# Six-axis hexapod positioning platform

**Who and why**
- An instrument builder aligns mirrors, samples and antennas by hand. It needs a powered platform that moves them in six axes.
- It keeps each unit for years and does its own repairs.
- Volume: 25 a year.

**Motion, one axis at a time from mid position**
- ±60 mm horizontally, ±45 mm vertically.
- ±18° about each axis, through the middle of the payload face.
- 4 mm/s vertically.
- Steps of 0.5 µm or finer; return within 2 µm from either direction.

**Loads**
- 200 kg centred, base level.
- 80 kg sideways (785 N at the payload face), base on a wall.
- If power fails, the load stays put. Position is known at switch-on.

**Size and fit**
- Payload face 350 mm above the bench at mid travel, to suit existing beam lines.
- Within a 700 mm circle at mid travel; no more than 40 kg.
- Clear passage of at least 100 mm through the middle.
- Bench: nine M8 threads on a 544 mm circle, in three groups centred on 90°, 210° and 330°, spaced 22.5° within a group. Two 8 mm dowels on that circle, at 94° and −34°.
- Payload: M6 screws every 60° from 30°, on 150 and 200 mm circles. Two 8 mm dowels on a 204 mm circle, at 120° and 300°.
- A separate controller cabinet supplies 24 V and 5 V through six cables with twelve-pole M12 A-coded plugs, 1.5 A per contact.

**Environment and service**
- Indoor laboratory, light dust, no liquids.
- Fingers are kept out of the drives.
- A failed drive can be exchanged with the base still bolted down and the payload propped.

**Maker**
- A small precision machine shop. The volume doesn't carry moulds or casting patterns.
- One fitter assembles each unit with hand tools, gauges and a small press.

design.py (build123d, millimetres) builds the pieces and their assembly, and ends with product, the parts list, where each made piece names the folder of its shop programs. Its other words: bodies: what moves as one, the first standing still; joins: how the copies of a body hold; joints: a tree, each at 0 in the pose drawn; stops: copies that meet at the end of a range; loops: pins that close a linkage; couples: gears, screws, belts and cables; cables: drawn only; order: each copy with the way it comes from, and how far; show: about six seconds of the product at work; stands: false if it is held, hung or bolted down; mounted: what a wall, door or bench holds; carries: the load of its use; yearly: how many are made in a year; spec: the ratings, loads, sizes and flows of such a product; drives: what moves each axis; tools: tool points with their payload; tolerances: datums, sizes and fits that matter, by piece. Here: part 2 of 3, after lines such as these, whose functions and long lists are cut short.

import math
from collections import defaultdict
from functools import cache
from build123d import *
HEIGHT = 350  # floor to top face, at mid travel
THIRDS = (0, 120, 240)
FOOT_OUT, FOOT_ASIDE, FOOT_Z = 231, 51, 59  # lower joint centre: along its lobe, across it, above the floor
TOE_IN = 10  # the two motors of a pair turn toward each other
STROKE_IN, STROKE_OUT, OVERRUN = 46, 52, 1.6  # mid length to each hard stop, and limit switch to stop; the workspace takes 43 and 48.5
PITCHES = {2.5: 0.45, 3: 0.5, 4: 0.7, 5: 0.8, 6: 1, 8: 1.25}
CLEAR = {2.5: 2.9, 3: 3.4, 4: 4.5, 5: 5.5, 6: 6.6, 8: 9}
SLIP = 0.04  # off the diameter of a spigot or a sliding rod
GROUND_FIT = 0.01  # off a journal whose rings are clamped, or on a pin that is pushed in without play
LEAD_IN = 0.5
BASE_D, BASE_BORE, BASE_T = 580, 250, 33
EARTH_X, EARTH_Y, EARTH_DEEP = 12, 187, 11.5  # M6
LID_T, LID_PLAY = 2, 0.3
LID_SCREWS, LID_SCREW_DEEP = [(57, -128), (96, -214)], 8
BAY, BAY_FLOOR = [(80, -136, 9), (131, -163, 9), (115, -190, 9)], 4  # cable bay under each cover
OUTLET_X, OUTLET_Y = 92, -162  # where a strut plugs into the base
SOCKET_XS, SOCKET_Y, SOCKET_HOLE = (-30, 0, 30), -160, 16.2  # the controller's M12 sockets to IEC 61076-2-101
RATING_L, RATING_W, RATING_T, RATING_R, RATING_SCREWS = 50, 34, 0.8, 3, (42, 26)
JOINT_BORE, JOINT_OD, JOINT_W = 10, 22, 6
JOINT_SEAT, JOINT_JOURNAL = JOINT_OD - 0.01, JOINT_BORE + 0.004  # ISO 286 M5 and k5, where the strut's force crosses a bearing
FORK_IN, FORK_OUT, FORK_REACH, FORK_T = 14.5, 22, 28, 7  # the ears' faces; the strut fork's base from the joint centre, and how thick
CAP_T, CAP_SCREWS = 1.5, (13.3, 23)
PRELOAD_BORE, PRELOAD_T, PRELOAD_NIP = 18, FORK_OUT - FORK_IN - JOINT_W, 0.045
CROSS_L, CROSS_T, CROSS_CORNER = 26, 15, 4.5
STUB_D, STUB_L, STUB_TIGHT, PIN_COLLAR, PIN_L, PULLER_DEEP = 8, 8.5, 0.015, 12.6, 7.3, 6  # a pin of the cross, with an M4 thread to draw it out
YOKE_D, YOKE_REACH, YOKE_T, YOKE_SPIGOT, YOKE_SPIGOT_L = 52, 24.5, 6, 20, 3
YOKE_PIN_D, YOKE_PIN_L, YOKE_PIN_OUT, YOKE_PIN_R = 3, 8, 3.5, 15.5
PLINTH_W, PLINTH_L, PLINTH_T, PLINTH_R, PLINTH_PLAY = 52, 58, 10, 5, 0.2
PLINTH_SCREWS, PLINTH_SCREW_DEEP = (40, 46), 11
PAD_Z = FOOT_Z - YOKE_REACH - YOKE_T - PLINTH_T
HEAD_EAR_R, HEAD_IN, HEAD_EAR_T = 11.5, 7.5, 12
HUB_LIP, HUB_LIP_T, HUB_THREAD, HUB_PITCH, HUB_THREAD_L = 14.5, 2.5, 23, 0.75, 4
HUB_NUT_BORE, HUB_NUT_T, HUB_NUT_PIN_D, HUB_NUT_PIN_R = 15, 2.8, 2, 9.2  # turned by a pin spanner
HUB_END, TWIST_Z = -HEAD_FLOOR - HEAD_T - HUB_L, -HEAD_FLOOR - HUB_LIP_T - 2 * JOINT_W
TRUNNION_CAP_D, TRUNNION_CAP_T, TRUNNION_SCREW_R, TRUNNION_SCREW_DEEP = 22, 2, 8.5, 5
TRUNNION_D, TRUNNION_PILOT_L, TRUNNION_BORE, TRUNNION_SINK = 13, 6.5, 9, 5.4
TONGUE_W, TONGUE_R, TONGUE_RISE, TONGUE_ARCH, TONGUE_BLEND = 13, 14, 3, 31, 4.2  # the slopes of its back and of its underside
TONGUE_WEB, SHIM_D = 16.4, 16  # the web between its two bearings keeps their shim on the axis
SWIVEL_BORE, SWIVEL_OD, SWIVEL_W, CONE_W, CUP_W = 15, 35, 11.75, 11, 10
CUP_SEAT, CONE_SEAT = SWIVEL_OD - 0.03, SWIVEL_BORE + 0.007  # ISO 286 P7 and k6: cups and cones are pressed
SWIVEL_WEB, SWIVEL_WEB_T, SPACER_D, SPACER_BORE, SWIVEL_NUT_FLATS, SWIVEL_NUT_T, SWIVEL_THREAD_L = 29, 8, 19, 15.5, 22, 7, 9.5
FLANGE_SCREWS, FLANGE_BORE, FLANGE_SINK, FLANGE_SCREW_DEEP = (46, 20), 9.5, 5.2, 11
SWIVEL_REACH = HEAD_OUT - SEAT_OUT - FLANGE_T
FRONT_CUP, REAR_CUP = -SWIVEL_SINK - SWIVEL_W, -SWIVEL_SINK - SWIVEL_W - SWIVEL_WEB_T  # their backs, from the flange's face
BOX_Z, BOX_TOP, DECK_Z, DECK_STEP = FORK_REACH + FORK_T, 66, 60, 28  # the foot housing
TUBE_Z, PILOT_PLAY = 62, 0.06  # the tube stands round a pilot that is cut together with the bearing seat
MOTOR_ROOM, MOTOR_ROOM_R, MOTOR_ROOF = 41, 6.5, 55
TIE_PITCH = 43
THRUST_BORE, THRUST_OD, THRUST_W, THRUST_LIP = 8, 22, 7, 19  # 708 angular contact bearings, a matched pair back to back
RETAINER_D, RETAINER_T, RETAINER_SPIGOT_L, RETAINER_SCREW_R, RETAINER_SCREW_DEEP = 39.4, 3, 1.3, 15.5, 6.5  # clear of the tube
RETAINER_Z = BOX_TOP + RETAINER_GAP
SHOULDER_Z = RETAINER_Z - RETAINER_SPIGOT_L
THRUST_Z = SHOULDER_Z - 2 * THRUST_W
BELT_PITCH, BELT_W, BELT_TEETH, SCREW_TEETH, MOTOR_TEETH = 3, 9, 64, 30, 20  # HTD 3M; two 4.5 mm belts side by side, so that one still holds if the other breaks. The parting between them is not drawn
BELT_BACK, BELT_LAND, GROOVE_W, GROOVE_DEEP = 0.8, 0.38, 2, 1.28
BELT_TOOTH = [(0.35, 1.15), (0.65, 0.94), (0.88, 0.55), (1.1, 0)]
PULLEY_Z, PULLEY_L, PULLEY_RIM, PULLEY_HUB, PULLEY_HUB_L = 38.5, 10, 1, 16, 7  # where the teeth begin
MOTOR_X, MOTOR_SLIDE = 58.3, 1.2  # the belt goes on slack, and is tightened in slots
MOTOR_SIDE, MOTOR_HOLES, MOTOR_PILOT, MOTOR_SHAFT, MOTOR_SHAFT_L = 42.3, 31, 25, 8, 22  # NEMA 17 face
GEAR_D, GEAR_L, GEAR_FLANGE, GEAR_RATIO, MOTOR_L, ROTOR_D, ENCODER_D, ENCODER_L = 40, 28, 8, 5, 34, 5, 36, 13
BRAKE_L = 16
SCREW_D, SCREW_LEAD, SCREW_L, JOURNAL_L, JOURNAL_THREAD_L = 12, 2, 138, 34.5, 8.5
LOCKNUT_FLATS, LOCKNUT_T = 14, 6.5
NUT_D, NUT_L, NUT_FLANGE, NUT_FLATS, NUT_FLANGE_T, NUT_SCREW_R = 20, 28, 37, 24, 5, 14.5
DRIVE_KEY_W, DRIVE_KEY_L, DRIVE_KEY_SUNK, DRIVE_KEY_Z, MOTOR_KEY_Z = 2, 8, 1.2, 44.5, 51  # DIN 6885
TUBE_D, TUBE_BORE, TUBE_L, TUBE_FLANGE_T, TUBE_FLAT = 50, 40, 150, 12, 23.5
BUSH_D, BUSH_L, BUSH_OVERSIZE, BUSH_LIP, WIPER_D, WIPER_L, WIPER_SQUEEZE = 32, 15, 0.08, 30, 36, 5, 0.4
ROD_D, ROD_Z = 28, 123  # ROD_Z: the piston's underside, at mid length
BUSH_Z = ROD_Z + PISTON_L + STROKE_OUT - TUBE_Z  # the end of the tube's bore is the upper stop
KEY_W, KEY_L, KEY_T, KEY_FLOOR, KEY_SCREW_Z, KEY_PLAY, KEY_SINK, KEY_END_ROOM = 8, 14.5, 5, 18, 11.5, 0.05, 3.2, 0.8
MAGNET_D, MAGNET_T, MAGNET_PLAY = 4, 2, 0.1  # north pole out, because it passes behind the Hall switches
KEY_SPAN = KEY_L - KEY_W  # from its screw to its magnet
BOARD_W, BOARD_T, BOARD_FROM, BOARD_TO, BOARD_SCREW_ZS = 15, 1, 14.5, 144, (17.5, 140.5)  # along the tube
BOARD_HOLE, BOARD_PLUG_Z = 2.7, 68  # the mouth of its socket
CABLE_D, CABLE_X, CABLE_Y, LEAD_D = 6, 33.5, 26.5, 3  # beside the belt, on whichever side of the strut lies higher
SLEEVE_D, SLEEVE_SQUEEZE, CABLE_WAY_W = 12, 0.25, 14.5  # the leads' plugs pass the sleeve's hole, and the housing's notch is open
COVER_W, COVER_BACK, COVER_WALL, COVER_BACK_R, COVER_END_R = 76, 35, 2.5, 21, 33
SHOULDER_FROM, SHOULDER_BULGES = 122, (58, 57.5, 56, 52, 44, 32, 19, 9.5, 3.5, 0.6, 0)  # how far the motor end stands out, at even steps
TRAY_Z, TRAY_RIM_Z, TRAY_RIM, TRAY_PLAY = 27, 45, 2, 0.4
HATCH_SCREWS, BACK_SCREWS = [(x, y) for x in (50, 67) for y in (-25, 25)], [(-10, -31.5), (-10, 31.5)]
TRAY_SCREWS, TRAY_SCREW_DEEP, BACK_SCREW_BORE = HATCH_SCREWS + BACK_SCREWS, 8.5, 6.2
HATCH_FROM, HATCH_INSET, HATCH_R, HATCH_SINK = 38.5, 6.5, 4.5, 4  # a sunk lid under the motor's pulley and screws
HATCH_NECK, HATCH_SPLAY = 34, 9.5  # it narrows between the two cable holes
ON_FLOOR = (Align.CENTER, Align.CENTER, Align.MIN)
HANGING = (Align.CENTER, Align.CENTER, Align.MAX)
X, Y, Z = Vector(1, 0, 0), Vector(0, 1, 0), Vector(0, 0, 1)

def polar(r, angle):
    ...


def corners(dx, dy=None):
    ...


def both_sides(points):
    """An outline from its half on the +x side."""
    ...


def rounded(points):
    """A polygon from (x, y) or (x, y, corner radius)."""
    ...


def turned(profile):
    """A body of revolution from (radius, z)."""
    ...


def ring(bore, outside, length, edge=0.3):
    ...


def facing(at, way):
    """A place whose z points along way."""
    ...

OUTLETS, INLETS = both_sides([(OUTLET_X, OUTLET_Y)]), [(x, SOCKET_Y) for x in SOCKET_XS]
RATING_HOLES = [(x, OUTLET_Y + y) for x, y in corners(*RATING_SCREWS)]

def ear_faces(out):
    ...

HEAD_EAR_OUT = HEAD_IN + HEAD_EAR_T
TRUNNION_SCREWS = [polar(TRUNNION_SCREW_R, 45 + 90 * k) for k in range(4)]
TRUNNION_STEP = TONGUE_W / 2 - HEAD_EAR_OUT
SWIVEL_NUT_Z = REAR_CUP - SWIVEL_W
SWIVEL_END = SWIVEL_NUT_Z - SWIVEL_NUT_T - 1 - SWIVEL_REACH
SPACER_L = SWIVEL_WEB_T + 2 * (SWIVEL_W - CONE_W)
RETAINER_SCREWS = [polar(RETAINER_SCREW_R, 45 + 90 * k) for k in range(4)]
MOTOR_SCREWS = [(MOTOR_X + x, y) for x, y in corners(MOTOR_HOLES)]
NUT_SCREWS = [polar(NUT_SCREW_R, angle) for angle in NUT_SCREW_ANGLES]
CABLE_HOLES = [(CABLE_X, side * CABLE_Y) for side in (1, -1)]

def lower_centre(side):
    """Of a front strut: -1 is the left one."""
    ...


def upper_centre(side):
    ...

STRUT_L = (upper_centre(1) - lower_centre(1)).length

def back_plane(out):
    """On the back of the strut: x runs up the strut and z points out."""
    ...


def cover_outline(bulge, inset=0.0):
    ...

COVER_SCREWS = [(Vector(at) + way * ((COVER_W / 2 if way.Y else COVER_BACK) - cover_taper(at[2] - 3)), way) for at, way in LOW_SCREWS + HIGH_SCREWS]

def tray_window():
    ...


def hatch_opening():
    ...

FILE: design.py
def hatch_recess(play=0.0):
    inset = HATCH_INSET + play
    start, end, half, nose = HATCH_FROM + play, COVER_BACK + SHOULDER_BULGES[0] - inset, COVER_W / 2 - inset, COVER_END_R - inset
    side = [(start, HATCH_NECK / 2, HATCH_R), (start + HATCH_SPLAY, half, HATCH_R), (end, half, nose)]
    return rounded([*side, *[(x, -y, radius) for x, y, radius in reversed(side)]])


def hatch_outline():
    with BuildSketch() as outline:
        add(hatch_recess(LID_PLAY))
        with Locations(*HATCH_SCREWS):
            Circle(CLEAR[3] / 2, mode=Mode.SUBTRACT)
    return outline.sketch


@cache
def make_belt_hatch():
    with BuildPart() as lid:
        extrude(hatch_outline(), LID_T)
    return lid.part


@cache
def make_foot_plate():
    with BuildPart() as tray:
        extrude(Pos(0, 0, TRAY_Z) * cover_outline(SHOULDER_BULGES[0], -TRAY_RIM), TRAY_RIM_Z - TRAY_Z)
        chamfer(tray.faces().sort_by(Axis.Z)[0].edges(), 2)
        extrude(Pos(0, 0, BOX_Z) * cover_outline(SHOULDER_BULGES[0], -TRAY_PLAY), TRAY_RIM_Z, mode=Mode.SUBTRACT)
        with BuildSketch():
            add(tray_window())
            with Locations(*CABLE_HOLES):
                Circle(SLEEVE_D / 2)
            add(hatch_opening())
            with Locations(*TRAY_SCREWS):
                Circle(CLEAR[3] / 2)
        extrude(amount=BOX_Z, mode=Mode.SUBTRACT)
        extrude(Pos(0, 0, TRAY_Z) * hatch_recess(), HATCH_SINK, mode=Mode.SUBTRACT)
        with Locations(*[(x, y, TRAY_Z) for x, y in BACK_SCREWS]):
            Cylinder(BACK_SCREW_BORE / 2, HATCH_SINK - LID_T, align=ON_FLOOR, mode=Mode.SUBTRACT)
    return tray.part


# ================================================================ bought parts
def screw(d, length, kind):
    """A socket screw: ISO 4762 cap, ISO 7380 button or ISO 10642 countersunk."""
    r, tip = d / 2, 0.12 * d
    with BuildPart() as body:
        if kind == "cap":
            head, top, key = {3: (2.75, d, 2.5), 4: (3.5, d, 3), 5: (4.25, d, 4)}[d]
            add(turned([(0, -length), (r - tip, -length), (r, tip - length), (r, 0), (head, 0), (head, 0.9 * top), (head - 0.1 * top, top), (0, top)]))
        elif kind == "button":
            head, top, key = {2.5: (2.35, 1.4, 1.5), 3: (2.85, 1.65, 2), 4: (3.8, 2.2, 2.5), 6: (5.25, 3.3, 4)}[d]
            add(turned([(0, -length), (r - tip, -length), (r, tip - length), (r, 0), (head, 0), (head, 0.2 * top), (0.8 * head, 0.65 * top), (0.5 * head, top), (0, top)]))
        else:
            head, top, key = 1.12 * d, 0, {3: 2, 8: 5}[d]
            add(turned([(0, -length), (r - tip, -length), (r, tip - length), (r, r - head), (head, 0), (0, 0)]))
        with BuildSketch(Plane.XY.offset(top)):
            RegularPolygon(key / 2, 6, major_radius=False)
        extrude(amount=-0.45 * d, mode=Mode.SUBTRACT)
    return body.part


def hex_nut(d, flats, thick):
    with BuildPart() as nut:
        with BuildSketch():
            RegularPolygon(flats / 2, 6, major_radius=False)
        extrude(amount=thick)
        add(ring(d, 1.16 * flats, thick, 0.08 * flats), mode=Mode.INTERSECT)
    return nut.part


FORK_SCREW_L = 12


def make_fork_screw():
    """ISO 7380-2: its flange bears on an inner ring."""
    with BuildPart() as flanged:
        add(screw(6, FORK_SCREW_L, "button"))
        add(ring(6, 13.6, 1.2, 0.2))
    return flanged.part


@cache
def make_screw(name):
    standard, size = name.split(" M")
    d, length = (float(n) for n in size.split("x"))
    return screw(d, length, {"ISO4762": "cap", "ISO7380": "button", "ISO10642": "countersunk"}[standard])


def inner_ring(bore, outside, width):
    return ring(bore, bore + 0.32 * (outside - bore), width, 0.1)


def outer_ring(bore, outside, width):
    """With its balls and recessed shields."""
    r, land, big = (bore + 0.32 * (outside - bore)) / 2 + 0.05, outside / 2 - 2.2, outside / 2
    return turned([(r, 0.4), (land, 0.4), (land, 0), (big - 0.3, 0), (big, 0.3), (big, width - 0.3), (big - 0.3, width), (land, width), (land, width - 0.4), (r, width - 0.4)])


CUP_BACK_R, CUP_SLOPE = 13.55, 13.1  # the raceway of a 30202


def raceway(z):
    return CUP_BACK_R + z * math.tan(math.radians(CUP_SLOPE))


def make_swivel_bearing_outer_ring():
    """With its back at z = 0."""
    return turned([(raceway(0), 0), (SWIVEL_OD / 2, 0, 0.6), (SWIVEL_OD / 2, CUP_W), (raceway(CUP_W), CUP_W)])


def make_swivel_bearing_inner_ring():
    """With its rollers and cage as one cone."""
    r, front, low, high = SWIVEL_BORE / 2, SWIVEL_W - CONE_W, 1.5, CUP_W
    return turned([(r, front), (10.1, front), (10.1, low), (raceway(low) - 0.05, low), (raceway(high) - 0.05, high), (12.4, high), (12.4, SWIVEL_W), (r, SWIVEL_W, 0.6)])


def key_place(shaft, z):
    """The floor of a keyway, with x along the shaft."""
    return Plane((shaft / 2 - DRIVE_KEY_SUNK, 0, z), x_dir=Z, z_dir=X)


def make_ball_screw():
    r, journal = SCREW_D / 2, THRUST_BORE / 2
    with BuildPart() as spindle:
        add(turned([(0, -JOURNAL_L), (journal - 0.6, -JOURNAL_L), (journal, 0.6 - JOURNAL_L), (journal, 0), (r, 0), (r, SCREW_L - 1), (r - 1, SCREW_L), (0, SCREW_L)]))
        with BuildSketch(key_place(THRUST_BORE, DRIVE_KEY_Z - SHOULDER_Z)):
            SlotOverall(DRIVE_KEY_L, DRIVE_KEY_W)
        extrude(amount=DRIVE_KEY_W, mode=Mode.SUBTRACT)
    return spindle.part


def make_ball_nut():
    with BuildPart() as nut:
        with BuildSketch():
            Circle(NUT_FLANGE / 2)
            Rectangle(NUT_FLATS, NUT_FLANGE, mode=Mode.INTERSECT)
            with Locations(*NUT_SCREWS):
                Circle(CLEAR[4] / 2, mode=Mode.SUBTRACT)
        extrude(amount=-NUT_FLANGE_T)
        Cylinder((NUT_D - 0.02) / 2, NUT_L - NUT_FLANGE_T, align=ON_FLOOR)
        Cylinder((SCREW_D + 0.1) / 2, 2 * NUT_L, mode=Mode.SUBTRACT)
    return nut.part


def make_drive_key():
    with BuildPart() as key:
        with BuildSketch():
            SlotOverall(DRIVE_KEY_L, DRIVE_KEY_W)
        extrude(amount=DRIVE_KEY_W)
    return key.part


SCREW_PITCH_R, MOTOR_PITCH_R = (teeth * BELT_PITCH / (2 * math.pi) for teeth in (SCREW_TEETH, MOTOR_TEETH))
BELT_SLANT = math.asin((SCREW_PITCH_R - MOTOR_PITCH_R) / MOTOR_X)
BELT_RUN = MOTOR_X * math.cos(BELT_SLANT)


def belt_point(s, h):
    """s along the belt, clockwise from where it leaves the screw's pulley, and h outside the pitch line."""
    r1, r2, a = SCREW_PITCH_R, MOTOR_PITCH_R, BELT_SLANT
    wrap = r2 * (math.pi - 2 * a)
    if s < BELT_RUN:
        return (r1 + h) * math.sin(a) + s * math.cos(a), (r1 + h) * math.cos(a) - s * math.sin(a)
    if s < BELT_RUN + wrap:
        t = math.pi / 2 - a - (s - BELT_RUN) / r2
        return MOTOR_X + (r2 + h) * math.cos(t), (r2 + h) * math.sin(t)
    if s < 2 * BELT_RUN + wrap:
        x, y = belt_point(2 * BELT_RUN + wrap - s, h)
        return x, -y
    t = a - math.pi / 2 - (s - 2 * BELT_RUN - wrap) / r1
    return (r1 + h) * math.cos(t), (r1 + h) * math.sin(t)


def make_belt():
    tooth = [(-u, deep) for u, deep in reversed(BELT_TOOTH)] + BELT_TOOTH
    (x1, y1), (x2, y2) = belt_point(0, BELT_BACK), belt_point(BELT_RUN, BELT_BACK)
    with BuildPart() as belt:
        with BuildSketch():
            with BuildLine():
                Line((x1, y1), (x2, y2))
                ThreePointArc((x2, y2), (MOTOR_X + MOTOR_PITCH_R + BELT_BACK, 0), (x2, -y2))
                Line((x2, -y2), (x1, -y1))
                ThreePointArc((x1, -y1), (-SCREW_PITCH_R - BELT_BACK, 0), (x1, y1))
            make_face()
            add(rounded([belt_point((k + 0.5) * BELT_PITCH + u, -BELT_LAND - deep) for k in range(BELT_TEETH) for u, deep in tooth]), mode=Mode.SUBTRACT)
        extrude(amount=BELT_W / 2, both=True)
    return belt.part


def pulley(teeth, first_groove, hub, hub_top, rim_z):
    """With one flange and a keyway; the teeth are chamfered at the other end, where they slide into the belt."""
    r = teeth * BELT_PITCH / (2 * math.pi) - BELT_LAND
    with BuildPart() as wheel:
        Cylinder(r, PULLEY_L, align=ON_FLOOR)
        chamfer(wheel.faces().sort_by(Axis.Z)[-1 if rim_z < 0 else 0].edges(), LEAD_IN)
        with BuildSketch():
            with PolarLocations(r, teeth, start_angle=math.degrees(first_groove)):
                SlotOverall(2 * GROOVE_DEEP, GROOVE_W)
        extrude(amount=PULLEY_L, mode=Mode.SUBTRACT)
        with Locations((0, 0, rim_z)):
            Cylinder(r + 2.1, PULLEY_RIM, align=ON_FLOOR)
        Cylinder(hub / 2, hub_top, align=ON_FLOOR)
        Cylinder(THRUST_BORE / 2, 4 * PULLEY_L, mode=Mode.SUBTRACT)
        Box(THRUST_BORE / 2 + 1, DRIVE_KEY_W, 4 * PULLEY_L, align=(Align.MIN, Align.CENTER, Align.CENTER), mode=Mode.SUBTRACT)
    return wheel.part


def make_screw_pulley():
    """Its flange is below, and its hub is turned down to bear on the inner ring alone."""
    return pulley(SCREW_TEETH, math.pi / 2 - BELT_SLANT + BELT_PITCH / 2 / SCREW_PITCH_R, SCREW_D, THRUST_Z - PULLEY_Z, -PULLEY_RIM)


SET_SCREW_Z = PULLEY_L + PULLEY_RIM + PULLEY_HUB_L / 2


def make_motor_pulley():
    """Its flange is above, and its set screw bears on the key."""
    with BuildPart() as wheel:
        add(pulley(MOTOR_TEETH, math.pi / 2 - BELT_SLANT + (BELT_RUN - BELT_PITCH / 2) / MOTOR_PITCH_R, PULLEY_HUB, SET_SCREW_Z + PULLEY_HUB_L / 2, PULLEY_L))
        with Locations(facing((0, 0, SET_SCREW_Z), X)):
            Cylinder(3 / 2, PULLEY_HUB, align=ON_FLOOR, mode=Mode.SUBTRACT)
    return wheel.part


def make_set_screw():
    with BuildPart() as grub:
        add(turned([(0, -4), (1.15, -4), (1.5, -3.65), (1.5, 0), (0, 0)]))
        with BuildSketch():
            RegularPolygon(1.5 / 2, 6, major_radius=False)
        extrude(amount=-1.5, mode=Mode.SUBTRACT)
    return grub.part


def motor_square(z, length, corner=4.5):
    with BuildPart() as block:
        with BuildSketch(Plane.XY.offset(z)) as square:
            Rectangle(MOTOR_SIDE, MOTOR_SIDE)
            chamfer(square.vertices(), corner)
        extrude(amount=length)
    return block.part


def make_gearhead():
    with BuildPart() as case:
        add([motor_square(0, GEAR_FLANGE, 3), motor_square(GEAR_L - GEAR_FLANGE, GEAR_FLANGE)])
        Cylinder(GEAR_D / 2, GEAR_L, align=ON_FLOOR)
        Cylinder(MOTOR_PILOT / 2, 2, align=HANGING)
        Cylinder(MOTOR_SHAFT / 2 + 0.04, 3 * GEAR_L, mode=Mode.SUBTRACT)
        with Locations(*corners(MOTOR_HOLES)):
            Cylinder(4 / 2, GEAR_FLANGE, align=ON_FLOOR, mode=Mode.SUBTRACT)
    return case.part


def make_gearhead_shaft():
    with BuildPart() as shaft:
        with Locations((0, 0, -MOTOR_SHAFT_L)):
            Cylinder(MOTOR_SHAFT / 2, MOTOR_SHAFT_L + GEAR_L / 2, align=ON_FLOOR)
        with BuildSketch(key_place(MOTOR_SHAFT, MOTOR_KEY_Z - DECK_Z)):
            SlotOverall(DRIVE_KEY_L, DRIVE_KEY_W)
        extrude(amount=DRIVE_KEY_W, mode=Mode.SUBTRACT)
    return shaft.part


BRAKE_Z, ENCODER_Z = GEAR_L + MOTOR_L, GEAR_L + MOTOR_L + BRAKE_L
PLUG_X, MOTOR_PLUG_Z, BRAKE_PLUG_Y, BRAKE_PLUG_Z, ENCODER_PLUG_Z = 3 + MOTOR_SIDE / 2, GEAR_L + 22, -11, BRAKE_Z + 4, ENCODER_Z + 6


def make_stepper_motor():
    with BuildPart() as motor:
        add([motor_square(GEAR_L, 8), motor_square(GEAR_L + 8, MOTOR_L - 16, 6), motor_square(GEAR_L + MOTOR_L - 8, 8)])
        with Locations((-PLUG_X, 0, MOTOR_PLUG_Z)):  # keyed socket with its plug, pointing down
            Box(6, 10, 10, align=ON_FLOOR)
        Cylinder(ROTOR_D / 2 + 0.04, 3 * (GEAR_L + MOTOR_L), mode=Mode.SUBTRACT)
        with Locations((0, 0, GEAR_L + MOTOR_L / 2)):
            Cylinder(11.3, 16.6, mode=Mode.SUBTRACT)
    return motor.part


def make_brake():
    with BuildPart() as brake:
        add(motor_square(BRAKE_Z, BRAKE_L))
        with Locations((-PLUG_X, BRAKE_PLUG_Y, BRAKE_PLUG_Z)):  # keyed socket with its plug, pointing down
            Box(6, 6, 10, align=ON_FLOOR)
        Cylinder(ROTOR_D / 2 + 0.04, 3 * ENCODER_Z, mode=Mode.SUBTRACT)
    return brake.part


def make_motor_rotor():
    with BuildPart() as rotor:
        with Locations((0, 0, GEAR_L / 2 + 0.5)):
            Cylinder(ROTOR_D / 2, ENCODER_Z - GEAR_L / 2 + 8, align=ON_FLOOR)
        with Locations((0, 0, GEAR_L + MOTOR_L / 2)):
            Cylinder(11, 16)
    return rotor.part


def make_encoder():
    with BuildPart() as encoder:
        with Locations((0, 0, ENCODER_Z)):
            Cylinder(ENCODER_D / 2, ENCODER_L, align=ON_FLOOR)
            chamfer(encoder.faces().sort_by(Axis.Z)[-1].edges(), 1.5)
            Cylinder(ROTOR_D / 2 + 0.04, ENCODER_L - 3, align=ON_FLOOR, mode=Mode.SUBTRACT)
        with Locations((-ENCODER_D / 2, 0, ENCODER_PLUG_Z)):  # keyed socket with its plug, pointing sideways
            Box(10, 10, 6)
    return encoder.part


def make_wiper():
    """At its free size: the seat squeezes its back, and the rod its lip."""
    r, big = ROD_D / 2, WIPER_D / 2 + WIPER_SQUEEZE
    return turned([(r + 1.5, 0), (big, 0), (big, WIPER_L - 1.5), (r + 1.5, WIPER_L - 1.5), (r + 0.7, WIPER_L), (r - WIPER_SQUEEZE / 2, WIPER_L)])


def bung(bore):
    """At its free size, with a lip that lies on the foot plate's floor."""
    r, big, length = bore / 2, SLEEVE_D / 2 + SLEEVE_SQUEEZE, BOX_Z - TRAY_Z
    return turned([(r, 0), (big, 0), (big, length), (SLEEVE_D / 2 + 1, length), (SLEEVE_D / 2 + 1, length + 2), (r, length + 2)])


def make_cable_sleeve():
    """It is slit to go round the cable; its hole squeezes it shut, and it holds the cable against a pull. The slit is not drawn"""
    return bung(CABLE_D)


SOCKET_FACE, SOCKET_TAIL, SOCKET_DEEP, PLUG_L, PLUG_REACH = 10, 9, 9, 42, 8.5  # from the back of the panel
PLUG_Z = SOCKET_FACE - PLUG_REACH


def make_socket():
    """It goes through its panel from behind, ready wired."""
    return turned([(6, -SOCKET_TAIL), (8, -SOCKET_TAIL), (8, -3), (10, -3), (10, 0), (8, 0), (8, SOCKET_FACE - 0.4), (7.6, SOCKET_FACE), (6, SOCKET_FACE)])


def make_socket_insert():
    floor, top = SOCKET_FACE - SOCKET_DEEP, SOCKET_FACE - 0.5
    with BuildPart() as insert:
        add(turned([(0, -SOCKET_TAIL - 4), (3.8, -SOCKET_TAIL - 4), (3.8, -SOCKET_TAIL), (6, -SOCKET_TAIL), (6, floor), (4.2, floor), (4.2, top), (0, top)]))
        with Locations(*[(*polar(3.15, 110 + 40 * k), top) for k in range(9)], *[(*polar(1.2, 90 + turn), top) for turn in THIRDS]):
            Cylinder(0.45, 8, align=HANGING, mode=Mode.SUBTRACT)
    return insert.part


def make_strut_plug():
    """Coupling screw, grip, moulded body and boot. Its pins are not drawn"""
    return turned([(4.3, 0), (5.5, 0), (6, 0.5), (6, PLUG_REACH), (7.25, PLUG_REACH), (7.25, 18), (6, 18), (6, 19), (7, 19), (7, 30, 3),
                   (4.8, 34), (4.2, PLUG_L), (0, PLUG_L), (0, PLUG_REACH), (4.3, PLUG_REACH)])


# ================================================================ where each copy sits, and the order of assembly
PLACES, BODIES, JOINS = defaultdict(list), defaultdict(list, base=[]), []


def fit(name, body, *places):
    """Enters copies of a piece on a body, and gives their names."""
    first = len(PLACES[name]) + 1
    PLACES[name] += places
    names = [f"{name}-{first + k}" for k in range(len(places))]
    BODIES[body] += names
    return names


def way(frame, local):
    """A direction of a frame, in the product."""
    return (frame * Pos(local)).position - frame.position


def spot(frame, *local):
    return (frame * Pos(*local)).position


def put(names, frame=None, local=Z, travel=30):
    return {"put": names} if frame is None else {"put": names, "from": way(frame, local), "travel": travel}


def group(name, *steps):
    return {"group": name, "steps": list(steps)}


def screwed(name, body, frame, points, z, travel=20):
    """Screws that go in along a frame's -z, with their heads at z."""
    return put(fit(name, body, *[frame * Pos(x, y, z) for x, y in points]), frame, Z, travel)


def bearing(kind, fixed, turning, frame):
    return fit(f"{kind} bearing outer ring", fixed, frame) + fit(f"{kind} bearing inner ring", turning, frame)


def pivoted(body, fork, s):
    """Both pins of a lower fork are pressed first, with the anvil through the empty seat opposite. Then each ear takes its bearing, preload ring and cap."""
    cross, ears = s["lower cross"], [fork * ear for ear in ear_faces(FORK_OUT)]
    pins = fit("Cross pin", cross, *[fork * face for face in ear_faces(CROSS_L / 2)])
    JOINS.extend([pin, s.copy("Cross"), "press"] for pin in pins)
    steps = [put([pin], ear, Z, 20) for pin, ear in zip(pins, ears)]
    for ear in ears:
        steps += [put(bearing("Joint", body, cross, ear * Pos(0, 0, -PRELOAD_T - JOINT_W)), ear, Z, 15),
                  put(fit("Preload ring", body, ear * Pos(0, 0, -PRELOAD_T - PRELOAD_NIP)), ear, Z, 10),
                  put(fit("Bearing cap", body, ear), ear, Z, 10), screwed("Trunnion screw", body, ear, corners(*CAP_SCREWS), CAP_T, 10)]
    return steps


class Strut:
    """The frames of one strut, from its foot to its swivel. side is -1 for the left one of a pair."""

    def __init__(self, number, turn, side):
        self.number, self.side, self.third = number, side, Rot(0, 0, turn)
        self.low, self.high = spot(self.third, lower_centre(side)), spot(self.third, upper_centre(side))
        along, self.out = (self.high - self.low).normalized(), way(self.third, -Y)
        level = way(self.third * Rot(0, 0, -side * TOE_IN), -Y)
        motor = Z.cross(level).cross(along).normalized()
        tilt_axis = along.cross(self.out).normalized()
        frame = lambda at, x, z: Plane(at, x_dir=x, z_dir=z).location
        self.foot = frame(self.low, level, Z)
        self.plinth = self.third * Rot(0, 0, -120 * side) * Pos(side * FOOT_ASIDE, FOOT_OUT, PAD_Z)
        self.low_cross = frame(self.low, motor, motor.cross(Z.cross(level)))
        self.body = frame(self.low, motor, along)
        self.rod_fork = frame(self.high, side * tilt_axis.cross(along), along)
        self.outer_ear, self.inner_ear = (self.rod_fork * face for face in ear_faces(HEAD_EAR_OUT))
        self.tongue = frame(self.high, tilt_axis, self.out)
        self.flange = frame(self.high - self.out * SWIVEL_REACH, Z.cross(self.out), self.out)

    def __getitem__(self, name):
        """The name of this strut's body or joint."""
        return f"{name} {self.number}"

    def copy(self, name):
        return f"{name}-{self.number}"


STRUTS = [Strut(2 * k + j + 1, turn, side) for k, turn in enumerate(THIRDS) for j, side in enumerate((-1, 1))]
WORLD = Location()


def base_steps():
    steps = [put(fit("Base ring", "base", WORLD))]
    for s in STRUTS:
        steps += [put(fit("Plinth", "base", s.plinth), WORLD), screwed("Plinth screw", "base", s.plinth, corners(*PLINTH_SCREWS), PLINTH_T, 50)]
    for turn in THIRDS:  # the links between the sockets are wired on the bench, and go in with the covers
        lid, name = Rot(0, 0, turn) * Pos(0, 0, BASE_T - LID_T), f"cover at {turn}"
        fittings = [put(fit("Socket cover" if turn else "Cable cover", "base", lid))]
        for socket in (lid * Pos(x, y) for x, y in (OUTLETS + INLETS if turn else OUTLETS)):
            fittings += [put(fit("Socket", "base", socket) + fit("Socket insert", "base", socket), WORLD, -Z),
                         put(fit("Socket nut", "base", socket * Pos(0, 0, LID_T)), WORLD)]
        steps += [group(name, *fittings), put(["@" + name], WORLD, Z, 40), screwed("Base cover screw", "base", lid, both_sides(LID_SCREWS), LID_T)]
    return steps + [put(fit("Rating plate", "base", Pos(0, OUTLET_Y, BASE_T)), WORLD), screwed("Rating screw", "base", WORLD, RATING_HOLES, BASE_T + RATING_T),
                    screwed("Earth screw", "base", WORLD, both_sides([(EARTH_X, EARTH_Y)]), BASE_T)]


def strut_steps(s):
    """One strut, built, preloaded and tried on the bench with its own cable and its lower joint; one screw holds it on its plinth."""
    f, body, rod, spindle, output, head = s.body, s["body"], s["rod"], s["screw"], s["gearhead"], s["head fork"]
    up, under = (lambda z: f * Pos(0, 0, z)), f * Rot(180, 0, 0)
    piston, tube, motor, fork = up(ROD_Z), up(TUBE_Z), f * Pos(MOTOR_X, 0, DECK_Z), f * Rot(180, 0, 90)
    key, board = piston * back_plane(KEY_FLOOR).location * Pos(KEY_SCREW_Z, 0), tube * back_plane(TUBE_FLAT).location
    motor_key = f * Pos(MOTOR_X, 0) * key_place(MOTOR_SHAFT, MOTOR_KEY_Z).location
    hub = motor_key * Pos(PULLEY_Z + SET_SCREW_Z - MOTOR_KEY_Z, 0, DRIVE_KEY_W + 4)
    retainer, hatch = up(RETAINER_Z), up(TRAY_Z + HATCH_SINK - LID_T)
    JOINS.extend([s.copy(a), s.copy(b), how] for a, b, how in (
        ("Guide ring", "Rod", "press"), ("Rod bush", "Strut tube", "press"), ("Wiper", "Strut tube", "press"), ("Magnet", "Guide key", "glue"),
        ("Cable sleeve", "Foot plate", "press"), ("Blanking plug", "Foot plate", "press"), ("Yoke pin", "Foot yoke", "press"),
        ("Trunnion sleeve", "Rod fork", "press"), ("Trunnion", "Rod fork", "press")))
    return [
        group(s["piston"], put(fit("Rod", rod, piston)), put(fit("Guide ring", rod, piston), f, -Z)),
        group(s["spindle"], put(fit("Ball screw", spindle, up(SHOULDER_Z)) + fit("Ball nut", rod, piston)), put(["@" + s["piston"]], f, Z, 100),
              screwed("Ball nut screw", rod, piston * Rot(180, 0, 0), NUT_SCREWS, NUT_FLANGE_T)),
        group(s["tube"], put(fit("Strut tube", body, tube)), put(fit("Rod bush", body, tube * Pos(0, 0, BUSH_Z)), f, -Z, TUBE_L),
              put(fit("Wiper", body, tube * Pos(0, 0, TUBE_L - WIPER_L)), f)),
        group(s["key"], put(fit("Guide key", rod, key)), put(fit("Magnet", rod, key * Pos(KEY_SPAN, 0, KEY_T - MAGNET_T)), key, Z, 10)),
        group(s["gear motor"], put(fit("Gearhead", body, motor) + fit("Gearhead shaft", output, motor) + fit("Stepper motor", body, motor)
                                   + fit("Brake", body, motor) + fit("Motor rotor", s["rotor"], motor) + fit("Encoder", body, motor)),
              put(fit("Drive key", output, motor_key), f, X, 10),
              put(fit("Motor pulley", output, f * Pos(MOTOR_X, 0, PULLEY_Z)), f, -Z), put(fit("Pulley set screw", output, hub), hub, Z, 10)),
        group(s["tray"], put(fit("Foot plate", body, f)), put(fit("Cable sleeve", body, f * Pos(CABLE_X, s.side * CABLE_Y, TRAY_Z)), f),
              put(fit("Blanking plug", body, f * Pos(CABLE_X, -s.side * CABLE_Y, TRAY_Z)), f)),
        group(s["fork"], put(fit("Rod fork", head, s.rod_fork)),
              *[put(bearing("Joint", head, rod, s.rod_fork * Pos(0, 0, TWIST_Z + k * JOINT_W)), f, -Z) for k in (1, 0)],
              put(fit("Hub nut", head, s.rod_fork * Pos(0, 0, TWIST_Z - HUB_NUT_T)), f, -Z)),
        group(s["actuator"],
              put(fit("Foot housing", body, f)),
              *[put(bearing("Thrust", body, spindle, up(THRUST_Z + k * THRUST_W)), f) for k in (0, 1)],
              put(fit("Bearing retainer", body, retainer), f), screwed("Retainer screw", body, retainer, RETAINER_SCREWS, RETAINER_T - 0.1),
              put(["@" + s["spindle"]], f, Z, 50),
              {"put": fit("Drive key", spindle, f * key_place(THRUST_BORE, DRIVE_KEY_Z).location), "path": [way(f, 4 * X), way(f, -25 * Z)]},
              put(["@" + s["tube"]], f, Z, 230),
              put(["@" + s["key"]], key, Z, 15), screwed("Key screw", rod, key, [(0, 0)], KEY_T - KEY_SINK),
              put(fit("Limit board", body, board), board), screwed("Board screw", body, board, [(z, 0) for z in BOARD_SCREW_ZS], BOARD_T),
              put(["@" + s["gear motor"]], f, Z, 40), screwed("Motor screw", body, under, MOTOR_SCREWS, -MOTOR_ROOF, 40),
              # Both belts slide on to the motor's pulley from below, and the screw's pulley slides up into them: neither flange is in the way.
              put(fit("Belt", body, up(PULLEY_Z + PULLEY_L / 2)), f, -Z),
              put(fit("Screw pulley", spindle, up(PULLEY_Z)), f, -Z), put(fit("Screw locknut", spindle, up(PULLEY_Z - PULLEY_RIM - LOCKNUT_T)), f, -Z),
              put(fit("Strut fork", body, fork), f, -Z), screwed("Tie screw", body, tube, corners(TIE_PITCH), TUBE_FLANGE_T, 55),
              put(["@" + s["tray"]], f, -Z, 65), put(fit("Belt hatch", body, hatch), f, -Z),
              screwed("Foot plate screw", body, hatch * Rot(180, 0, 0), TRAY_SCREWS, 0),
              # With the rod run out, the cover lifts 100 mm in place, which bares the gearhead and the motor's plug.
              put(fit("Strut cover", body, f), f, Z, 250),
              *[put(fit("Cover screw", body, place), place, Z, 15) for place in (f * facing(at, out) for at, out in COVER_SCREWS)],
              put(["@" + s["fork"]], f), screwed("Fork screw", rod, s.rod_fork, [(0, 0)], TWIST_Z + 2 * JOINT_W, 60),
              put(fit("Trunnion sleeve", head, s.inner_ear), s.inner_ear), screwed("Trunnion screw", head, s.inner_ear, TRUNNION_SCREWS, TRUNNION_CAP_T)),
        group(s["leg"], put(fit("Foot yoke", "base", s.foot)),
              put(fit("Yoke pin", "base", s.foot * Pos(YOKE_PIN_R, 0, -YOKE_REACH - YOKE_T - YOKE_PIN_OUT)), s.foot, -Z),
              put(fit("Cross", s["lower cross"], s.low_cross), WORLD), *pivoted("base", s.foot, s),
              put(["@" + s["actuator"]], f, Z, 60), *pivoted(body, fork, s)),
        put(["@" + s["leg"]], WORLD, Z, 60), screwed("Yoke screw", "base", s.plinth * Rot(180, 0, 0), [(0, 0)], -0.1, 40)]

def platform_steps():
    """The top plate with its six swivels."""
    aside, steps = [], [put(fit("Top plate", "platform", Pos(0, 0, HEIGHT)))]
    for s in STRUTS:
        f, swivel, head, eye = s.flange, s["swivel"], s["head fork"], s.tongue * Rot(0, 90, 0)
        aside += [group(s["tongue"], put(fit("Swivel yoke", swivel, s.tongue)), put(bearing("Joint", swivel, head, eye * Pos(0, 0, -TONGUE_W / 2)), eye, -Z),
                        put(fit("Tongue shim", head, eye * Pos(0, 0, JOINT_W - TONGUE_W / 2)), eye),
                        put(bearing("Joint", swivel, head, eye * Pos(0, 0, TONGUE_W / 2 - JOINT_W)), eye)),
                  group(s["head"], put(fit("Swivel flange", "platform", f)), put(bearing("Swivel", "platform", swivel, f * Pos(0, 0, FRONT_CUP)), f),
                        put(["@" + s["tongue"]], f, Z, 55), put(fit("Swivel spacer", swivel, f * Pos(0, 0, (FRONT_CUP + REAR_CUP - SPACER_L) / 2)), f, -Z, 40),
                        put(bearing("Swivel", "platform", swivel, f * Pos(0, 0, REAR_CUP) * Rot(180, 0, 0)), f, -Z),
                        put(fit("Swivel locknut", swivel, f * Pos(0, 0, SWIVEL_NUT_Z) * Rot(180, 0, 0)), f, -Z))]
        steps += [put(["@" + s["head"]], f, Z, 50), screwed("Flange screw", "platform", f, corners(*FLANGE_SCREWS), -FLANGE_SINK, 80)]
    return aside + [group("platform", *steps)]


def closing_steps(s):
    """All from the outer side of a head, where a straight driver has room."""
    head, ear = s["head fork"], s.outer_ear
    return [put(fit("Trunnion", head, ear), ear, Z, 45), screwed("Draw screw", head, ear, [(0, 0)], -TRUNNION_SINK, 45),
            put(fit("Trunnion cap", head, ear), ear), screwed("Trunnion screw", head, ear, TRUNNION_SCREWS, TRUNNION_CAP_T)]


def outlet(s):
    return s.third * Pos(s.side * OUTLET_X, OUTLET_Y, BASE_T - LID_T)


ORDER = base_steps() + [step for s in STRUTS for step in strut_steps(s)]
# The platform is held at its height with the rods run in; then they run out, and each fork passes over its tongue with 1 mm to spare.
RUN_IN = {name: way(s.body, -STROKE_IN * Z) for s in STRUTS for name in BODIES[s["rod"]] + BODIES[s["head fork"]]}
ORDER += [*platform_steps(), {**put(["@platform"], WORLD, Z, 80), "aside": RUN_IN}]
ORDER += [step for s in STRUTS for step in closing_steps(s)]
ORDER += [{"put": fit("Strut plug", "base", outlet(s) * Pos(0, 0, PLUG_Z)), "path": [12 * Z, way(s.third, -s.side * OUTLET_X * X), 100 * s.out]} for s in STRUTS]


# ================================================================ cables
def bend(body, frame, start, heading, toward, radius, angle):
    """Points with their directions along an arc of a cable."""
    start, heading, toward = Vector(start), Vector(heading).normalized(), Vector(toward)
    toward = (toward - heading * toward.dot(heading)).normalized()
    turns = [math.radians(angle) * k / 2 for k in range(3)]
    return [[body, spot(frame, start + heading * radius * math.sin(t) + toward * radius * (1 - math.cos(t))), way(frame, heading * math.cos(t) + toward * math.sin(t))] for t in turns]


def along(body, frame, *stations):
    """Points of a cable, each (place, direction) in a frame."""
    return [[body, spot(frame, at), way(frame, Vector(heading).normalized())] for at, heading in stations]


SPLICE_Z = 72  # where a strut's cable divides into its four leads
CABLE_R = 3.2 * CABLE_D
LOOP_R, LOOP_RISE, LOOP_DRIFT, LOOP_ANGLE = 24, 7, 20, 41


def slack_loop(mouth, side):
    """Three quarters of a turn behind a plug's boot, which lets the strut swing."""
    inward, across = (Vector(side * x, y, 0) for x, y in (polar(1, 180 - LOOP_ANGLE), polar(1, 90 - LOOP_ANGLE)))
    stations = []
    for share in (1, 2 / 3, 1 / 3, 0):
        c, s = polar(1, 270 * share)
        stations.append((inward * LOOP_R * (1 - c) + Z * (LOOP_RISE + LOOP_R * s) + across * LOOP_DRIFT * share, -inward * s - Z * c - across * (0.18 if share else 0)))
    return along("base", mouth, *stations, ((0, 0, 0), -Z))


def strut_cables(s):
    """The strut's own cable with its four leads, and its link in the base."""
    f, body, m = s.body, s["body"], s.side
    inside = along(body, f, *[((CABLE_X, m * CABLE_Y, z), -Z) for z in (SPLICE_Z, DECK_Z, BOX_Z)])
    leaving = bend(body, f, (CABLE_X, m * CABLE_Y, TRAY_Z), -Z, -m * Y, CABLE_R, 90)
    slack = slack_loop(outlet(s) * Pos(0, 0, PLUG_Z + PLUG_L), m)
    run_z, cups_z = BAY_FLOOR + CABLE_D / 2 + 0.3, BASE_T - LID_T - SOCKET_TAIL - 7.5
    if s.number > 2:  # to the near socket of its own cover
        link = along("base", s.third, ((m * (OUTLET_X - 3), OUTLET_Y, cups_z), -m * X), ((m * (SOCKET_XS[-1] + 3), SOCKET_Y, cups_z), -m * X))
    else:  # through the channel under its lobe, to the middle socket of the next cover
        lobe, bay = Rot(0, 0, -120 * m), Rot(0, 0, 120 * m)
        link = (along("base", s.third, ((m * OUTLET_X, OUTLET_Y, cups_z), way(lobe, Vector(-m, 0.2, -0.3))))
                + along("base", lobe, ((m * 55, 170, run_z + 2), -m * X), ((-m * 60, 178, run_z), -m * X))
                + along("base", bay, ((-m * 85, -181, run_z), m * X), ((-m * 28, -181, run_z), m * X), ((0, SOCKET_Y - 2, cups_z), (m * 0.25, 1, 0.2))))
    splice, plug_x = ((CABLE_X, m * CABLE_Y, SPLICE_Z), Z), MOTOR_X - PLUG_X
    leads = [along(body, f, splice, ((plug_x, 0, DECK_Z + MOTOR_PLUG_Z), Z)),
             along(body, f, splice, ((plug_x, BRAKE_PLUG_Y, 112), Z), ((plug_x, BRAKE_PLUG_Y, DECK_Z + BRAKE_PLUG_Z), Z)),
             along(body, f, splice, ((CABLE_X, m * 20, 129), Z), ((MOTOR_X - ENCODER_D / 2 - 3.5, m * 5, DECK_Z + ENCODER_PLUG_Z), -m * Y)),
             along(body, f, splice, ((20, m * 27.5, 85.5), -X), ((0, m * 28, 85.5), -X), ((-21.5, m * 18.5, 88), (-0.6, -m * 0.72, 0.35)),
                   ((-27.5, m * 5, 104), (-0.05, -m * 0.4, 0.9)), ((-26.6, 0, TUBE_Z + BOARD_PLUG_Z), Z))]
    return [*[{"d": CABLE_D, "finish": "black rubber", "through": run} for run in (inside + leaving + slack, link)],
            *[{"d": LEAD_D, "finish": "black rubber", "through": lead} for lead in leads]]


# ================================================================ motion
def hinge(name, on, moves, at, axis):
    return {"name": name, "type": "hinge", "on": on, "moves": moves, "at": at, "axis": axis}


def strut_joints(s):
    f, motor = s.body, spot(s.body, MOTOR_X, 0, DECK_Z)
    return [hinge(s["foot tilt"], "base", s["lower cross"], s.low, way(s.foot, Y)),
            hinge(s["foot lean"], s["lower cross"], s["body"], s.low, way(f, X)),
            {"name": s["strut"], "type": "slide", "on": s["body"], "moves": s["rod"], "at": spot(f, 0, 0, ROD_Z), "axis": way(f, Z), "range": [-STROKE_IN, STROKE_OUT]},
            hinge(s["head twist"], s["rod"], s["head fork"], spot(s.rod_fork, 0, 0, TWIST_Z + JOINT_W), way(f, Z)),
            hinge(s["head tilt"], s["head fork"], s["swivel"], s.high, way(s.rod_fork, Y)),
            hinge(s["screw turn"], s["body"], s["screw"], spot(f, 0, 0, SHOULDER_Z), way(f, Z)),
            hinge(s["gearhead turn"], s["body"], s["gearhead"], motor, way(f, Z)),
            hinge(s["rotor turn"], s["body"], s["rotor"], motor, way(f, Z))]


def strut_couples(s):
    return [{"follows": s["screw turn"], "drive": s["strut"], "ratio": -360 / SCREW_LEAD, "between": [s.copy("Ball screw"), s.copy("Ball nut")], "unit": True},
            {"follows": s["gearhead turn"], "drive": s["screw turn"], "between": [s.copy("Motor pulley"), s.copy("Screw pulley")], "belt": s.copy("Belt")},
            {"follows": s["rotor turn"], "drive": s["gearhead turn"], "ratio": GEAR_RATIO, "between": [s.copy("Motor rotor"), s.copy("Gearhead shaft")], "unit": True}]


def pose(x=0, y=0, z=0, roll=0, pitch=0, yaw=0):
    """The six strut moves that put the top face there."""
    plate = Pos(x, y, HEIGHT + z) * Rot(roll, pitch, yaw) * Pos(0, 0, -HEIGHT)
    return {s["strut"]: round((spot(plate, s.high) - s.low).length - STRUT_L, 2) for s in STRUTS}


def made(name, material, finish, **more):
    return {name: {"folder": name.lower().replace(" ", "_"), "material": material, "finish": finish, **more}}


def bought(name, title, material, finish, grams, **more):
    return {name: {"bought": title, "material": material, "finish": finish, "grams": grams, **more}}


def held(*features):
    """Close sizes of a piece, each (a point on a round face, its band about the drawn size)."""
    return {"features": [{"at": list(at), "size": band} for at, band in features]}


def thread(male, d, pitch, z0, z1, x=0, y=0):
    return {"male": male, "d": d, "pitch": pitch, "from": [x, y, z0], "to": [x, y, z1]}


SCREWS = {"Yoke screw": "ISO10642 M8x16", "Plinth screw": "ISO4762 M5x20", "Base cover screw": "ISO7380 M4x8", "Earth screw": "ISO7380 M6x10", "Rating screw": "ISO7380 M2.5x4",
          "Ball nut screw": "ISO7380 M4x12", "Retainer screw": "ISO10642 M3x8", "Key screw": "ISO4762 M3x8", "Board screw": "ISO7380 M2.5x4",
          "Motor screw": "ISO4762 M4x12", "Tie screw": "ISO4762 M5x45", "Foot plate screw": "ISO7380 M3x12", "Cover screw": "ISO7380 M3x14",
          "Trunnion screw": "ISO7380 M2.5x6", "Draw screw": "ISO4762 M5x35", "Flange screw": "ISO4762 M5x12"}
ALUMINIUM, STAINLESS, BLUE = "aluminium 6061-T6", "stainless steel 303", "#1f4f9a anodised aluminium"
TEMPERED_STAINLESS = "stainless steel 420"  # bar bought quenched and tempered: 1.4021 +QT800 to EN 10088-3
AGED_STAINLESS = "stainless steel 17-4 PH"  # bar bought aged, to 1000 MPa yield: 1.4542 +P1070 to EN 10088-3
GEAR_MOTOR = "NEMA 17 stepper motor 24 V 1.3 A 0.26 N m with planetary gearbox 5:1, spring-applied brake 0.25 N m 24 V 4 W and multi-turn absolute encoder"
BALL_SCREW = "ground ball screw and preloaded nut 12 x 2, thread 138 long, 3 kN"
THRUST_BEARING = "angular contact ball bearing 708 A, 30 degrees, 8 x 22 x 7, of a matched pair, back to back, preloaded"
JOINT_BEARING = "angular contact ball bearing 7900 A5, 25 degrees, 10 x 22 x 6, sealed, ground for pairing with preload"
SWIVEL_BEARING = "taper roller bearing 30202, 15 x 35 x 11.75"
SOCKET = "shielded panel socket M12, A-coded, 12 contacts, 30 V 1.5 A, fitted from behind, fixing thread M16 x 1.5"


def copies(name, shape=None):
    shape = shape or (make_screw(SCREWS[name]) if name in SCREWS else globals()["make_" + name.lower().replace(" ", "_")]())
    return [place * shape for place in PLACES[name]]


if __name__ == "__main__":
    assembly = Compound(children=[
        *copies("Base ring"),  # Base ring
        *copies("Cable cover"),  # Cable cover
        *copies("Socket cover"),  # Socket cover
        *copies("Rating plate"),  # Rating plate
        *copies("Rating screw"),  # Rating screw
        *copies("Base cover screw"),  # Base cover screw
        *copies("Earth screw"),  # Earth screw
        *copies("Socket"),  # Socket
        *copies("Socket insert"),  # Socket insert
        *copies("Socket nut", hex_nut(16, 19, 3)),  # Socket nut
        *copies("Strut plug"),  # Strut plug
        *copies("Plinth"),  # Plinth
        *copies("Plinth screw"),  # Plinth screw
        *copies("Foot yoke"),  # Foot yoke
        *copies("Yoke pin", ring(0, YOKE_PIN_D, YOKE_PIN_L)),  # Yoke pin
        *copies("Yoke screw"),  # Yoke screw
        *copies("Cross"),  # Cross
        *copies("Cross pin"),  # Cross pin
        *copies("Joint bearing outer ring", outer_ring(JOINT_BORE, JOINT_OD, JOINT_W)),  # Joint bearing outer ring
        *copies("Joint bearing inner ring", inner_ring(JOINT_BORE, JOINT_OD, JOINT_W)),  # Joint bearing inner ring
        *copies("Preload ring", ring(PRELOAD_BORE, JOINT_OD - SLIP, PRELOAD_T + PRELOAD_NIP, 0.1)),  # Preload ring
        *copies("Bearing cap"),  # Bearing cap
        *copies("Trunnion screw"),  # Trunnion screw
        *copies("Strut fork"),  # Strut fork
        *copies("Foot housing"),  # Foot housing
        *copies("Foot plate"),  # Foot plate
        *copies("Belt hatch"),  # Belt hatch
        *copies("Foot plate screw"),  # Foot plate screw
        *copies("Cable sleeve"),  # Cable sleeve
        *copies("Blanking plug", bung(0)),  # Blanking plug
        *copies("Thrust bearing outer ring", outer_ring(THRUST_BORE, THRUST_OD, THRUST_W)),  # Thrust bearing outer ring
        *copies("Thrust bearing inner ring", inner_ring(THRUST_BORE, THRUST_OD, THRUST_W)),  # Thrust bearing inner ring
        *copies("Bearing retainer"),  # Bearing retainer
        *copies("Retainer screw"),  # Retainer screw
        *copies("Ball screw"),  # Ball screw
        *copies("Ball nut"),  # Ball nut
        *copies("Ball nut screw"),  # Ball nut screw
        *copies("Drive key"),  # Drive key
        *copies("Screw pulley"),  # Screw pulley
        *copies("Screw locknut", hex_nut(THRUST_BORE, LOCKNUT_FLATS, LOCKNUT_T)),  # Screw locknut
        *copies("Belt"),  # Belt
        *copies("Motor pulley"),  # Motor pulley
        *copies("Pulley set screw", make_set_screw()),  # Pulley set screw
        *copies("Gearhead"),  # Gearhead
        *copies("Gearhead shaft"),  # Gearhead shaft
        *copies("Stepper motor"),  # Stepper motor
        *copies("Brake"),  # Brake
        *copies("Motor rotor"),  # Motor rotor
        *copies("Encoder"),  # Encoder
        *copies("Motor screw"),  # Motor screw
        *copies("Strut tube"),  # Strut tube
        *copies("Tie screw"),  # Tie screw
        *copies("Rod bush", ring(ROD_D, BUSH_D + BUSH_OVERSIZE, BUSH_L)),  # Rod bush
        *copies("Wiper"),  # Wiper
        *copies("Rod"),  # Rod
        *copies("Guide ring"),  # Guide ring
        *copies("Guide key"),  # Guide key
        *copies("Magnet", ring(0, MAGNET_D, MAGNET_T, 0.15)),  # Magnet
        *copies("Key screw"),  # Key screw
        *copies("Limit board"),  # Limit board
        *copies("Board screw"),  # Board screw
        *copies("Strut cover"),  # Strut cover
        *copies("Cover screw"),  # Cover screw
        *copies("Rod fork"),  # Rod fork
        *copies("Hub nut"),  # Hub nut
        *copies("Fork screw"),  # Fork screw
        *copies("Trunnion"),  # Trunnion
        *copies("Trunnion sleeve"),  # Trunnion sleeve
        *copies("Draw screw"),  # Draw screw
        *copies("Trunnion cap"),  # Trunnion cap
        *copies("Swivel yoke"),  # Swivel yoke
        *copies("Tongue shim", ring(JOINT_BORE + 0.1, SHIM_D, TONGUE_W - 2 * JOINT_W, 0.1)),  # Tongue shim
        *copies("Swivel bearing outer ring"),  # Swivel bearing outer ring
        *copies("Swivel bearing inner ring"),  # Swivel bearing inner ring
        *copies("Swivel spacer"),  # Swivel spacer
        *copies("Swivel locknut", hex_nut(SWIVEL_BORE, SWIVEL_NUT_FLATS, SWIVEL_NUT_T)),  # Swivel locknut
        *copies("Swivel flange"),  # Swivel flange
        *copies("Flange screw"),  # Flange screw
        *copies("Top plate"),  # Top plate
    ])

product = {
    "name": "Six-axis positioning hexapod",
    "yearly": 25,
    "pieces": {
        **made("Base ring", ALUMINIUM, BLUE),
        **made("Cable cover", "aluminium 5052-H32", BLUE),
        **made("Socket cover", "aluminium 5052-H32", BLUE),
        **made("Rating plate", "aluminium 5052-H32", "aluminium"),
        **made("Plinth", "aluminium 7075-T6", "#161616 anodised aluminium"),
        **made("Foot yoke", AGED_STAINLESS, "stainless steel"),
        **made("Cross", STAINLESS, "stainless steel"),
        **made("Cross pin", STAINLESS, "stainless steel"),
        **made("Bearing cap", "stainless steel 304", "stainless steel"),
        **made("Strut fork", TEMPERED_STAINLESS, "stainless steel"),
        **made("Foot housing", ALUMINIUM, "aluminium"),
        **made("Foot plate", ALUMINIUM, BLUE),
        **made("Belt hatch", "aluminium 5052-H32", BLUE),
        **made("Bearing retainer", STAINLESS, "stainless steel"),
        **made("Strut tube", ALUMINIUM, BLUE),
        **made("Rod", STAINLESS, "stainless steel"),
        **made("Guide ring", "acetal (POM)", "white plastic"),
        **made("Guide key", "phosphor bronze", "bronze"),
        **made("Limit board", "FR4", "green"),
        **made("Strut cover", "ASA", "white paint"),
        **made("Rod fork", STAINLESS, "stainless steel", threads=[thread(False, HUB_THREAD, HUB_PITCH, HUB_END, HUB_END + HUB_THREAD_L)]),
        **made("Hub nut", STAINLESS, "stainless steel", threads=[thread(True, HUB_THREAD, HUB_PITCH, 0, HUB_NUT_T)]),
        **made("Trunnion", STAINLESS, "stainless steel"),
        **made("Trunnion sleeve", STAINLESS, "stainless steel"),
        **made("Trunnion cap", STAINLESS, "stainless steel"),
        # Bought quenched and tempered, to 750 MPa: the peak of 2000 N bends its shank to 235 MPa, and to 520 in the fillet.
        **made("Swivel yoke", "alloy steel 42CrMo4", "nickel", threads=[thread(True, SWIVEL_BORE, 1, SWIVEL_END, SWIVEL_END + SWIVEL_THREAD_L)]),
        **made("Swivel spacer", STAINLESS, "stainless steel"),
        **made("Swivel flange", STAINLESS, "stainless steel"),
        **made("Top plate", ALUMINIUM, BLUE),
        **{name: {"bought": size, "finish": "stainless steel"} for name, size in SCREWS.items()},
        "Yoke pin": {"bought": "ISO2338 3x8"},
        "Pulley set screw": {"bought": "ISO4026 M3x4"},
        "Magnet": {"bought": "MAGNET 4x2"},
        **bought("Fork screw", "flanged button head socket screw M6 x 12, flange 13.6", "stainless steel", "stainless steel", 4.6, threads=[thread(True, 6, PITCHES[6], -FORK_SCREW_L, 0)]),
        **bought("Joint bearing outer ring", JOINT_BEARING, "bearing steel", "bright steel", 6),
        **bought("Joint bearing inner ring", JOINT_BEARING, "bearing steel", "bright steel", 3),
        **bought("Preload ring", "ground spacer ring 18 x 22 x 1.5, stocked in steps of 0.01", "steel", "bright steel", 1.5),
        **bought("Tongue shim", "ground shim ring 10 x 16 x 1, stocked in steps of 0.01", "steel", "bright steel", 0.9),
        **bought("Thrust bearing outer ring", THRUST_BEARING, "bearing steel", "bright steel", 8),
        **bought("Thrust bearing inner ring", THRUST_BEARING, "bearing steel", "bright steel", 4),
        **bought("Swivel bearing outer ring", SWIVEL_BEARING, "bearing steel", "bright steel", 16),
        **bought("Swivel bearing inner ring", SWIVEL_BEARING, "bearing steel", "bright steel", 34),
        **bought("Swivel locknut", "precision locknut M15 x 1, 22 across flats, 7 high, with its locking screw", "steel C45", "blackened steel", 13,
                 threads=[thread(False, SWIVEL_BORE, 1, 0, SWIVEL_NUT_T)]),
        **bought("Ball screw", BALL_SCREW, "bearing steel", "bright steel", 120, threads=[thread(True, THRUST_BORE, 1, -JOURNAL_L, JOURNAL_THREAD_L - JOURNAL_L)]),
        **bought("Ball nut", BALL_SCREW, "bearing steel", "grey steel", 58),
        **bought("Screw locknut", "precision locknut M8 x 1, 14 across flats, 6.5 high, with its locking screw", "steel C45", "blackened steel", 6,
                 threads=[thread(False, THRUST_BORE, 1, 0, LOCKNUT_T)]),
        **bought("Drive key", "parallel key DIN6885 A 2 x 2 x 8, steel C45", "steel C45", "bright steel", 0.3),
        **bought("Screw pulley", "timing pulley HTD 3M, 30 teeth, 9 mm belt, bore 8, keyway, one flange", "aluminium", "aluminium", 17),
        **bought("Motor pulley", "timing pulley HTD 3M, 20 teeth, 9 mm belt, bore 8, keyway, one flange", "aluminium", "aluminium", 9,
                 threads=[{"male": False, "d": 3, "pitch": 0.5, "from": [MOTOR_SHAFT / 2, 0, SET_SCREW_Z], "to": [PULLEY_HUB / 2, 0, SET_SCREW_Z]}]),
        **bought("Belt", "timing belt round-tooth 3 mm, 4.5 wide, endless, 192 long, 64 teeth, two side by side", "rubber", "black rubber", 3.8, flexible=True),
        **bought("Gearhead", GEAR_MOTOR, "steel", "grey steel", 170, threads=[thread(False, 4, PITCHES[4], 0, GEAR_FLANGE, x, y) for x, y in corners(MOTOR_HOLES)]),
        **bought("Gearhead shaft", GEAR_MOTOR, "steel", "bright steel", 20),
        **bought("Stepper motor", GEAR_MOTOR, "laminated steel", "black paint", 170),
        **bought("Brake", GEAR_MOTOR, "steel", "black paint", 110),
        **bought("Motor rotor", GEAR_MOTOR, "steel", "bright steel", 50),
        **bought("Encoder", GEAR_MOTOR, "plastic", "black plastic", 25),
        **bought("Rod bush", "wrapped composite bush 28 x 32 x 15", "steel, PTFE lined", "grey steel", 21),
        **bought("Wiper", "rod wiper seal 28 x 36 x 5, NBR", "rubber NBR", "black rubber", 2),
        **bought("Cable sleeve", "slit rubber cable sleeve grommet for a 12 mm hole, 6 mm cable", "rubber", "black rubber", 1.1),
        **bought("Blanking plug", "rubber blanking plug for a 12 mm hole", "rubber", "black rubber", 1.5),
        **bought("Strut plug", "moulded cable plug M12 A, 12 pins, straight, shielded, 30 V, 1.5 A", "TPU on brass", "black plastic", 14, threads=[thread(True, 12, 1, 0, PLUG_REACH)]),
        **bought("Socket", SOCKET, "brass", "nickel", 17, threads=[thread(True, 16, 1.5, 0, SOCKET_FACE), thread(False, 12, 1, SOCKET_FACE - SOCKET_DEEP, SOCKET_FACE)]),
        **bought("Socket insert", SOCKET, "pa66", "black plastic", 3.6),
        **bought("Socket nut", "panel nut M16 x 1.5, 19 across flats", "brass", "nickel", 2.8, threads=[thread(False, 16, 1.5, 0, 3)]),
    },
    "bodies": BODIES,
    "joins": JOINS,
    # The strut's force reverses across these fits, so they have no play.
    "tolerances": {
        **{fork: held(*[((0, side * (FORK_IN + JOINT_W / 2), JOINT_SEAT / 2), "JS5") for side in (1, -1)]) for fork in ("Foot yoke", "Strut fork")},
        "Cross": held(*[((*polar((CROSS_L - STUB_L) / 2, turn), STUB_D / 2), "H6") for turn in (0, 90)]),
        "Cross pin": held((((STUB_D + STUB_TIGHT) / 2, 0, -STUB_L / 2), "js5"), ((JOINT_JOURNAL / 2, 0, PIN_L / 2), "js5")),
        "Rod fork": held(*[((0, side * (HEAD_IN + HEAD_EAR_T / 2), TRUNNION_D / 2), "H5") for side in (1, -1)]),
        **{pin: held((((TRUNNION_D + GROUND_FIT) / 2, 0, TRUNNION_STEP / 2), "js5")) for pin in ("Trunnion", "Trunnion sleeve")},
        "Swivel yoke": held(*[((side * (TONGUE_W - JOINT_W) / 2, 0, JOINT_SEAT / 2), "JS5") for side in (1, -1)], ((CONE_SEAT / 2, 0, FRONT_CUP - SWIVEL_REACH), "js6")),
        "Swivel flange": held(*[((CUP_SEAT / 2, 0, z), "JS7") for z in (FRONT_CUP + CUP_W / 2, REAR_CUP - CUP_W / 2)]),
    },
    # They clear every move of one or two platform axes within the struts' limits: the foot tilts from -17 to 22 degrees and leans from 12 to 45,
    # and the head tilts from -35 to 28. The controller checks each move against these angles before it starts. The rod fork turns freely on the rod.
    "joints": [joint for s in STRUTS for joint in strut_joints(s)] + [hinge(STRUTS[0]["swivel turn"], STRUTS[0]["swivel"], "platform", STRUTS[0].high, STRUTS[0].out)],
    "loops": [{"between": [s["swivel"], "platform"], "at": spot(s.flange, 0, 0, z), "axis": s.out} for s in STRUTS[1:] for z in (FRONT_CUP + CUP_W / 2, REAR_CUP - CUP_W / 2)],  # one at each bearing
    "couples": [couple for s in STRUTS for couple in strut_couples(s)],
    "stops": [{"joint": s["strut"], "at": end, "between": [s.copy(a), s.copy(b)]} for s in STRUTS
              for end, a, b in ((-STROKE_IN, "Ball nut", "Bearing retainer"), (STROKE_OUT, "Rod", "Strut tube"))],
    # Gearhead, belt and screw turn 1 N m of the motor into 18,500 N, and 4 mm/s is 900 rpm. The drivers are set to 0.6 A, at which the motor
    # stalls at 0.11 N m: the peak. The rated force turns the motor back with 0.05 N m, a fifth of what the brake holds.
    "drives": [{"joint": s["strut"], "by": [s.copy("Stepper motor"), s.copy("Motor rotor")], "rated": 1200, "peak": 2000, "speed": 4, "brake": True} for s in STRUTS],
    "tools": [{"on": "Top plate-1", "at": [0, 0, HEIGHT], "payload_kg": 200}],
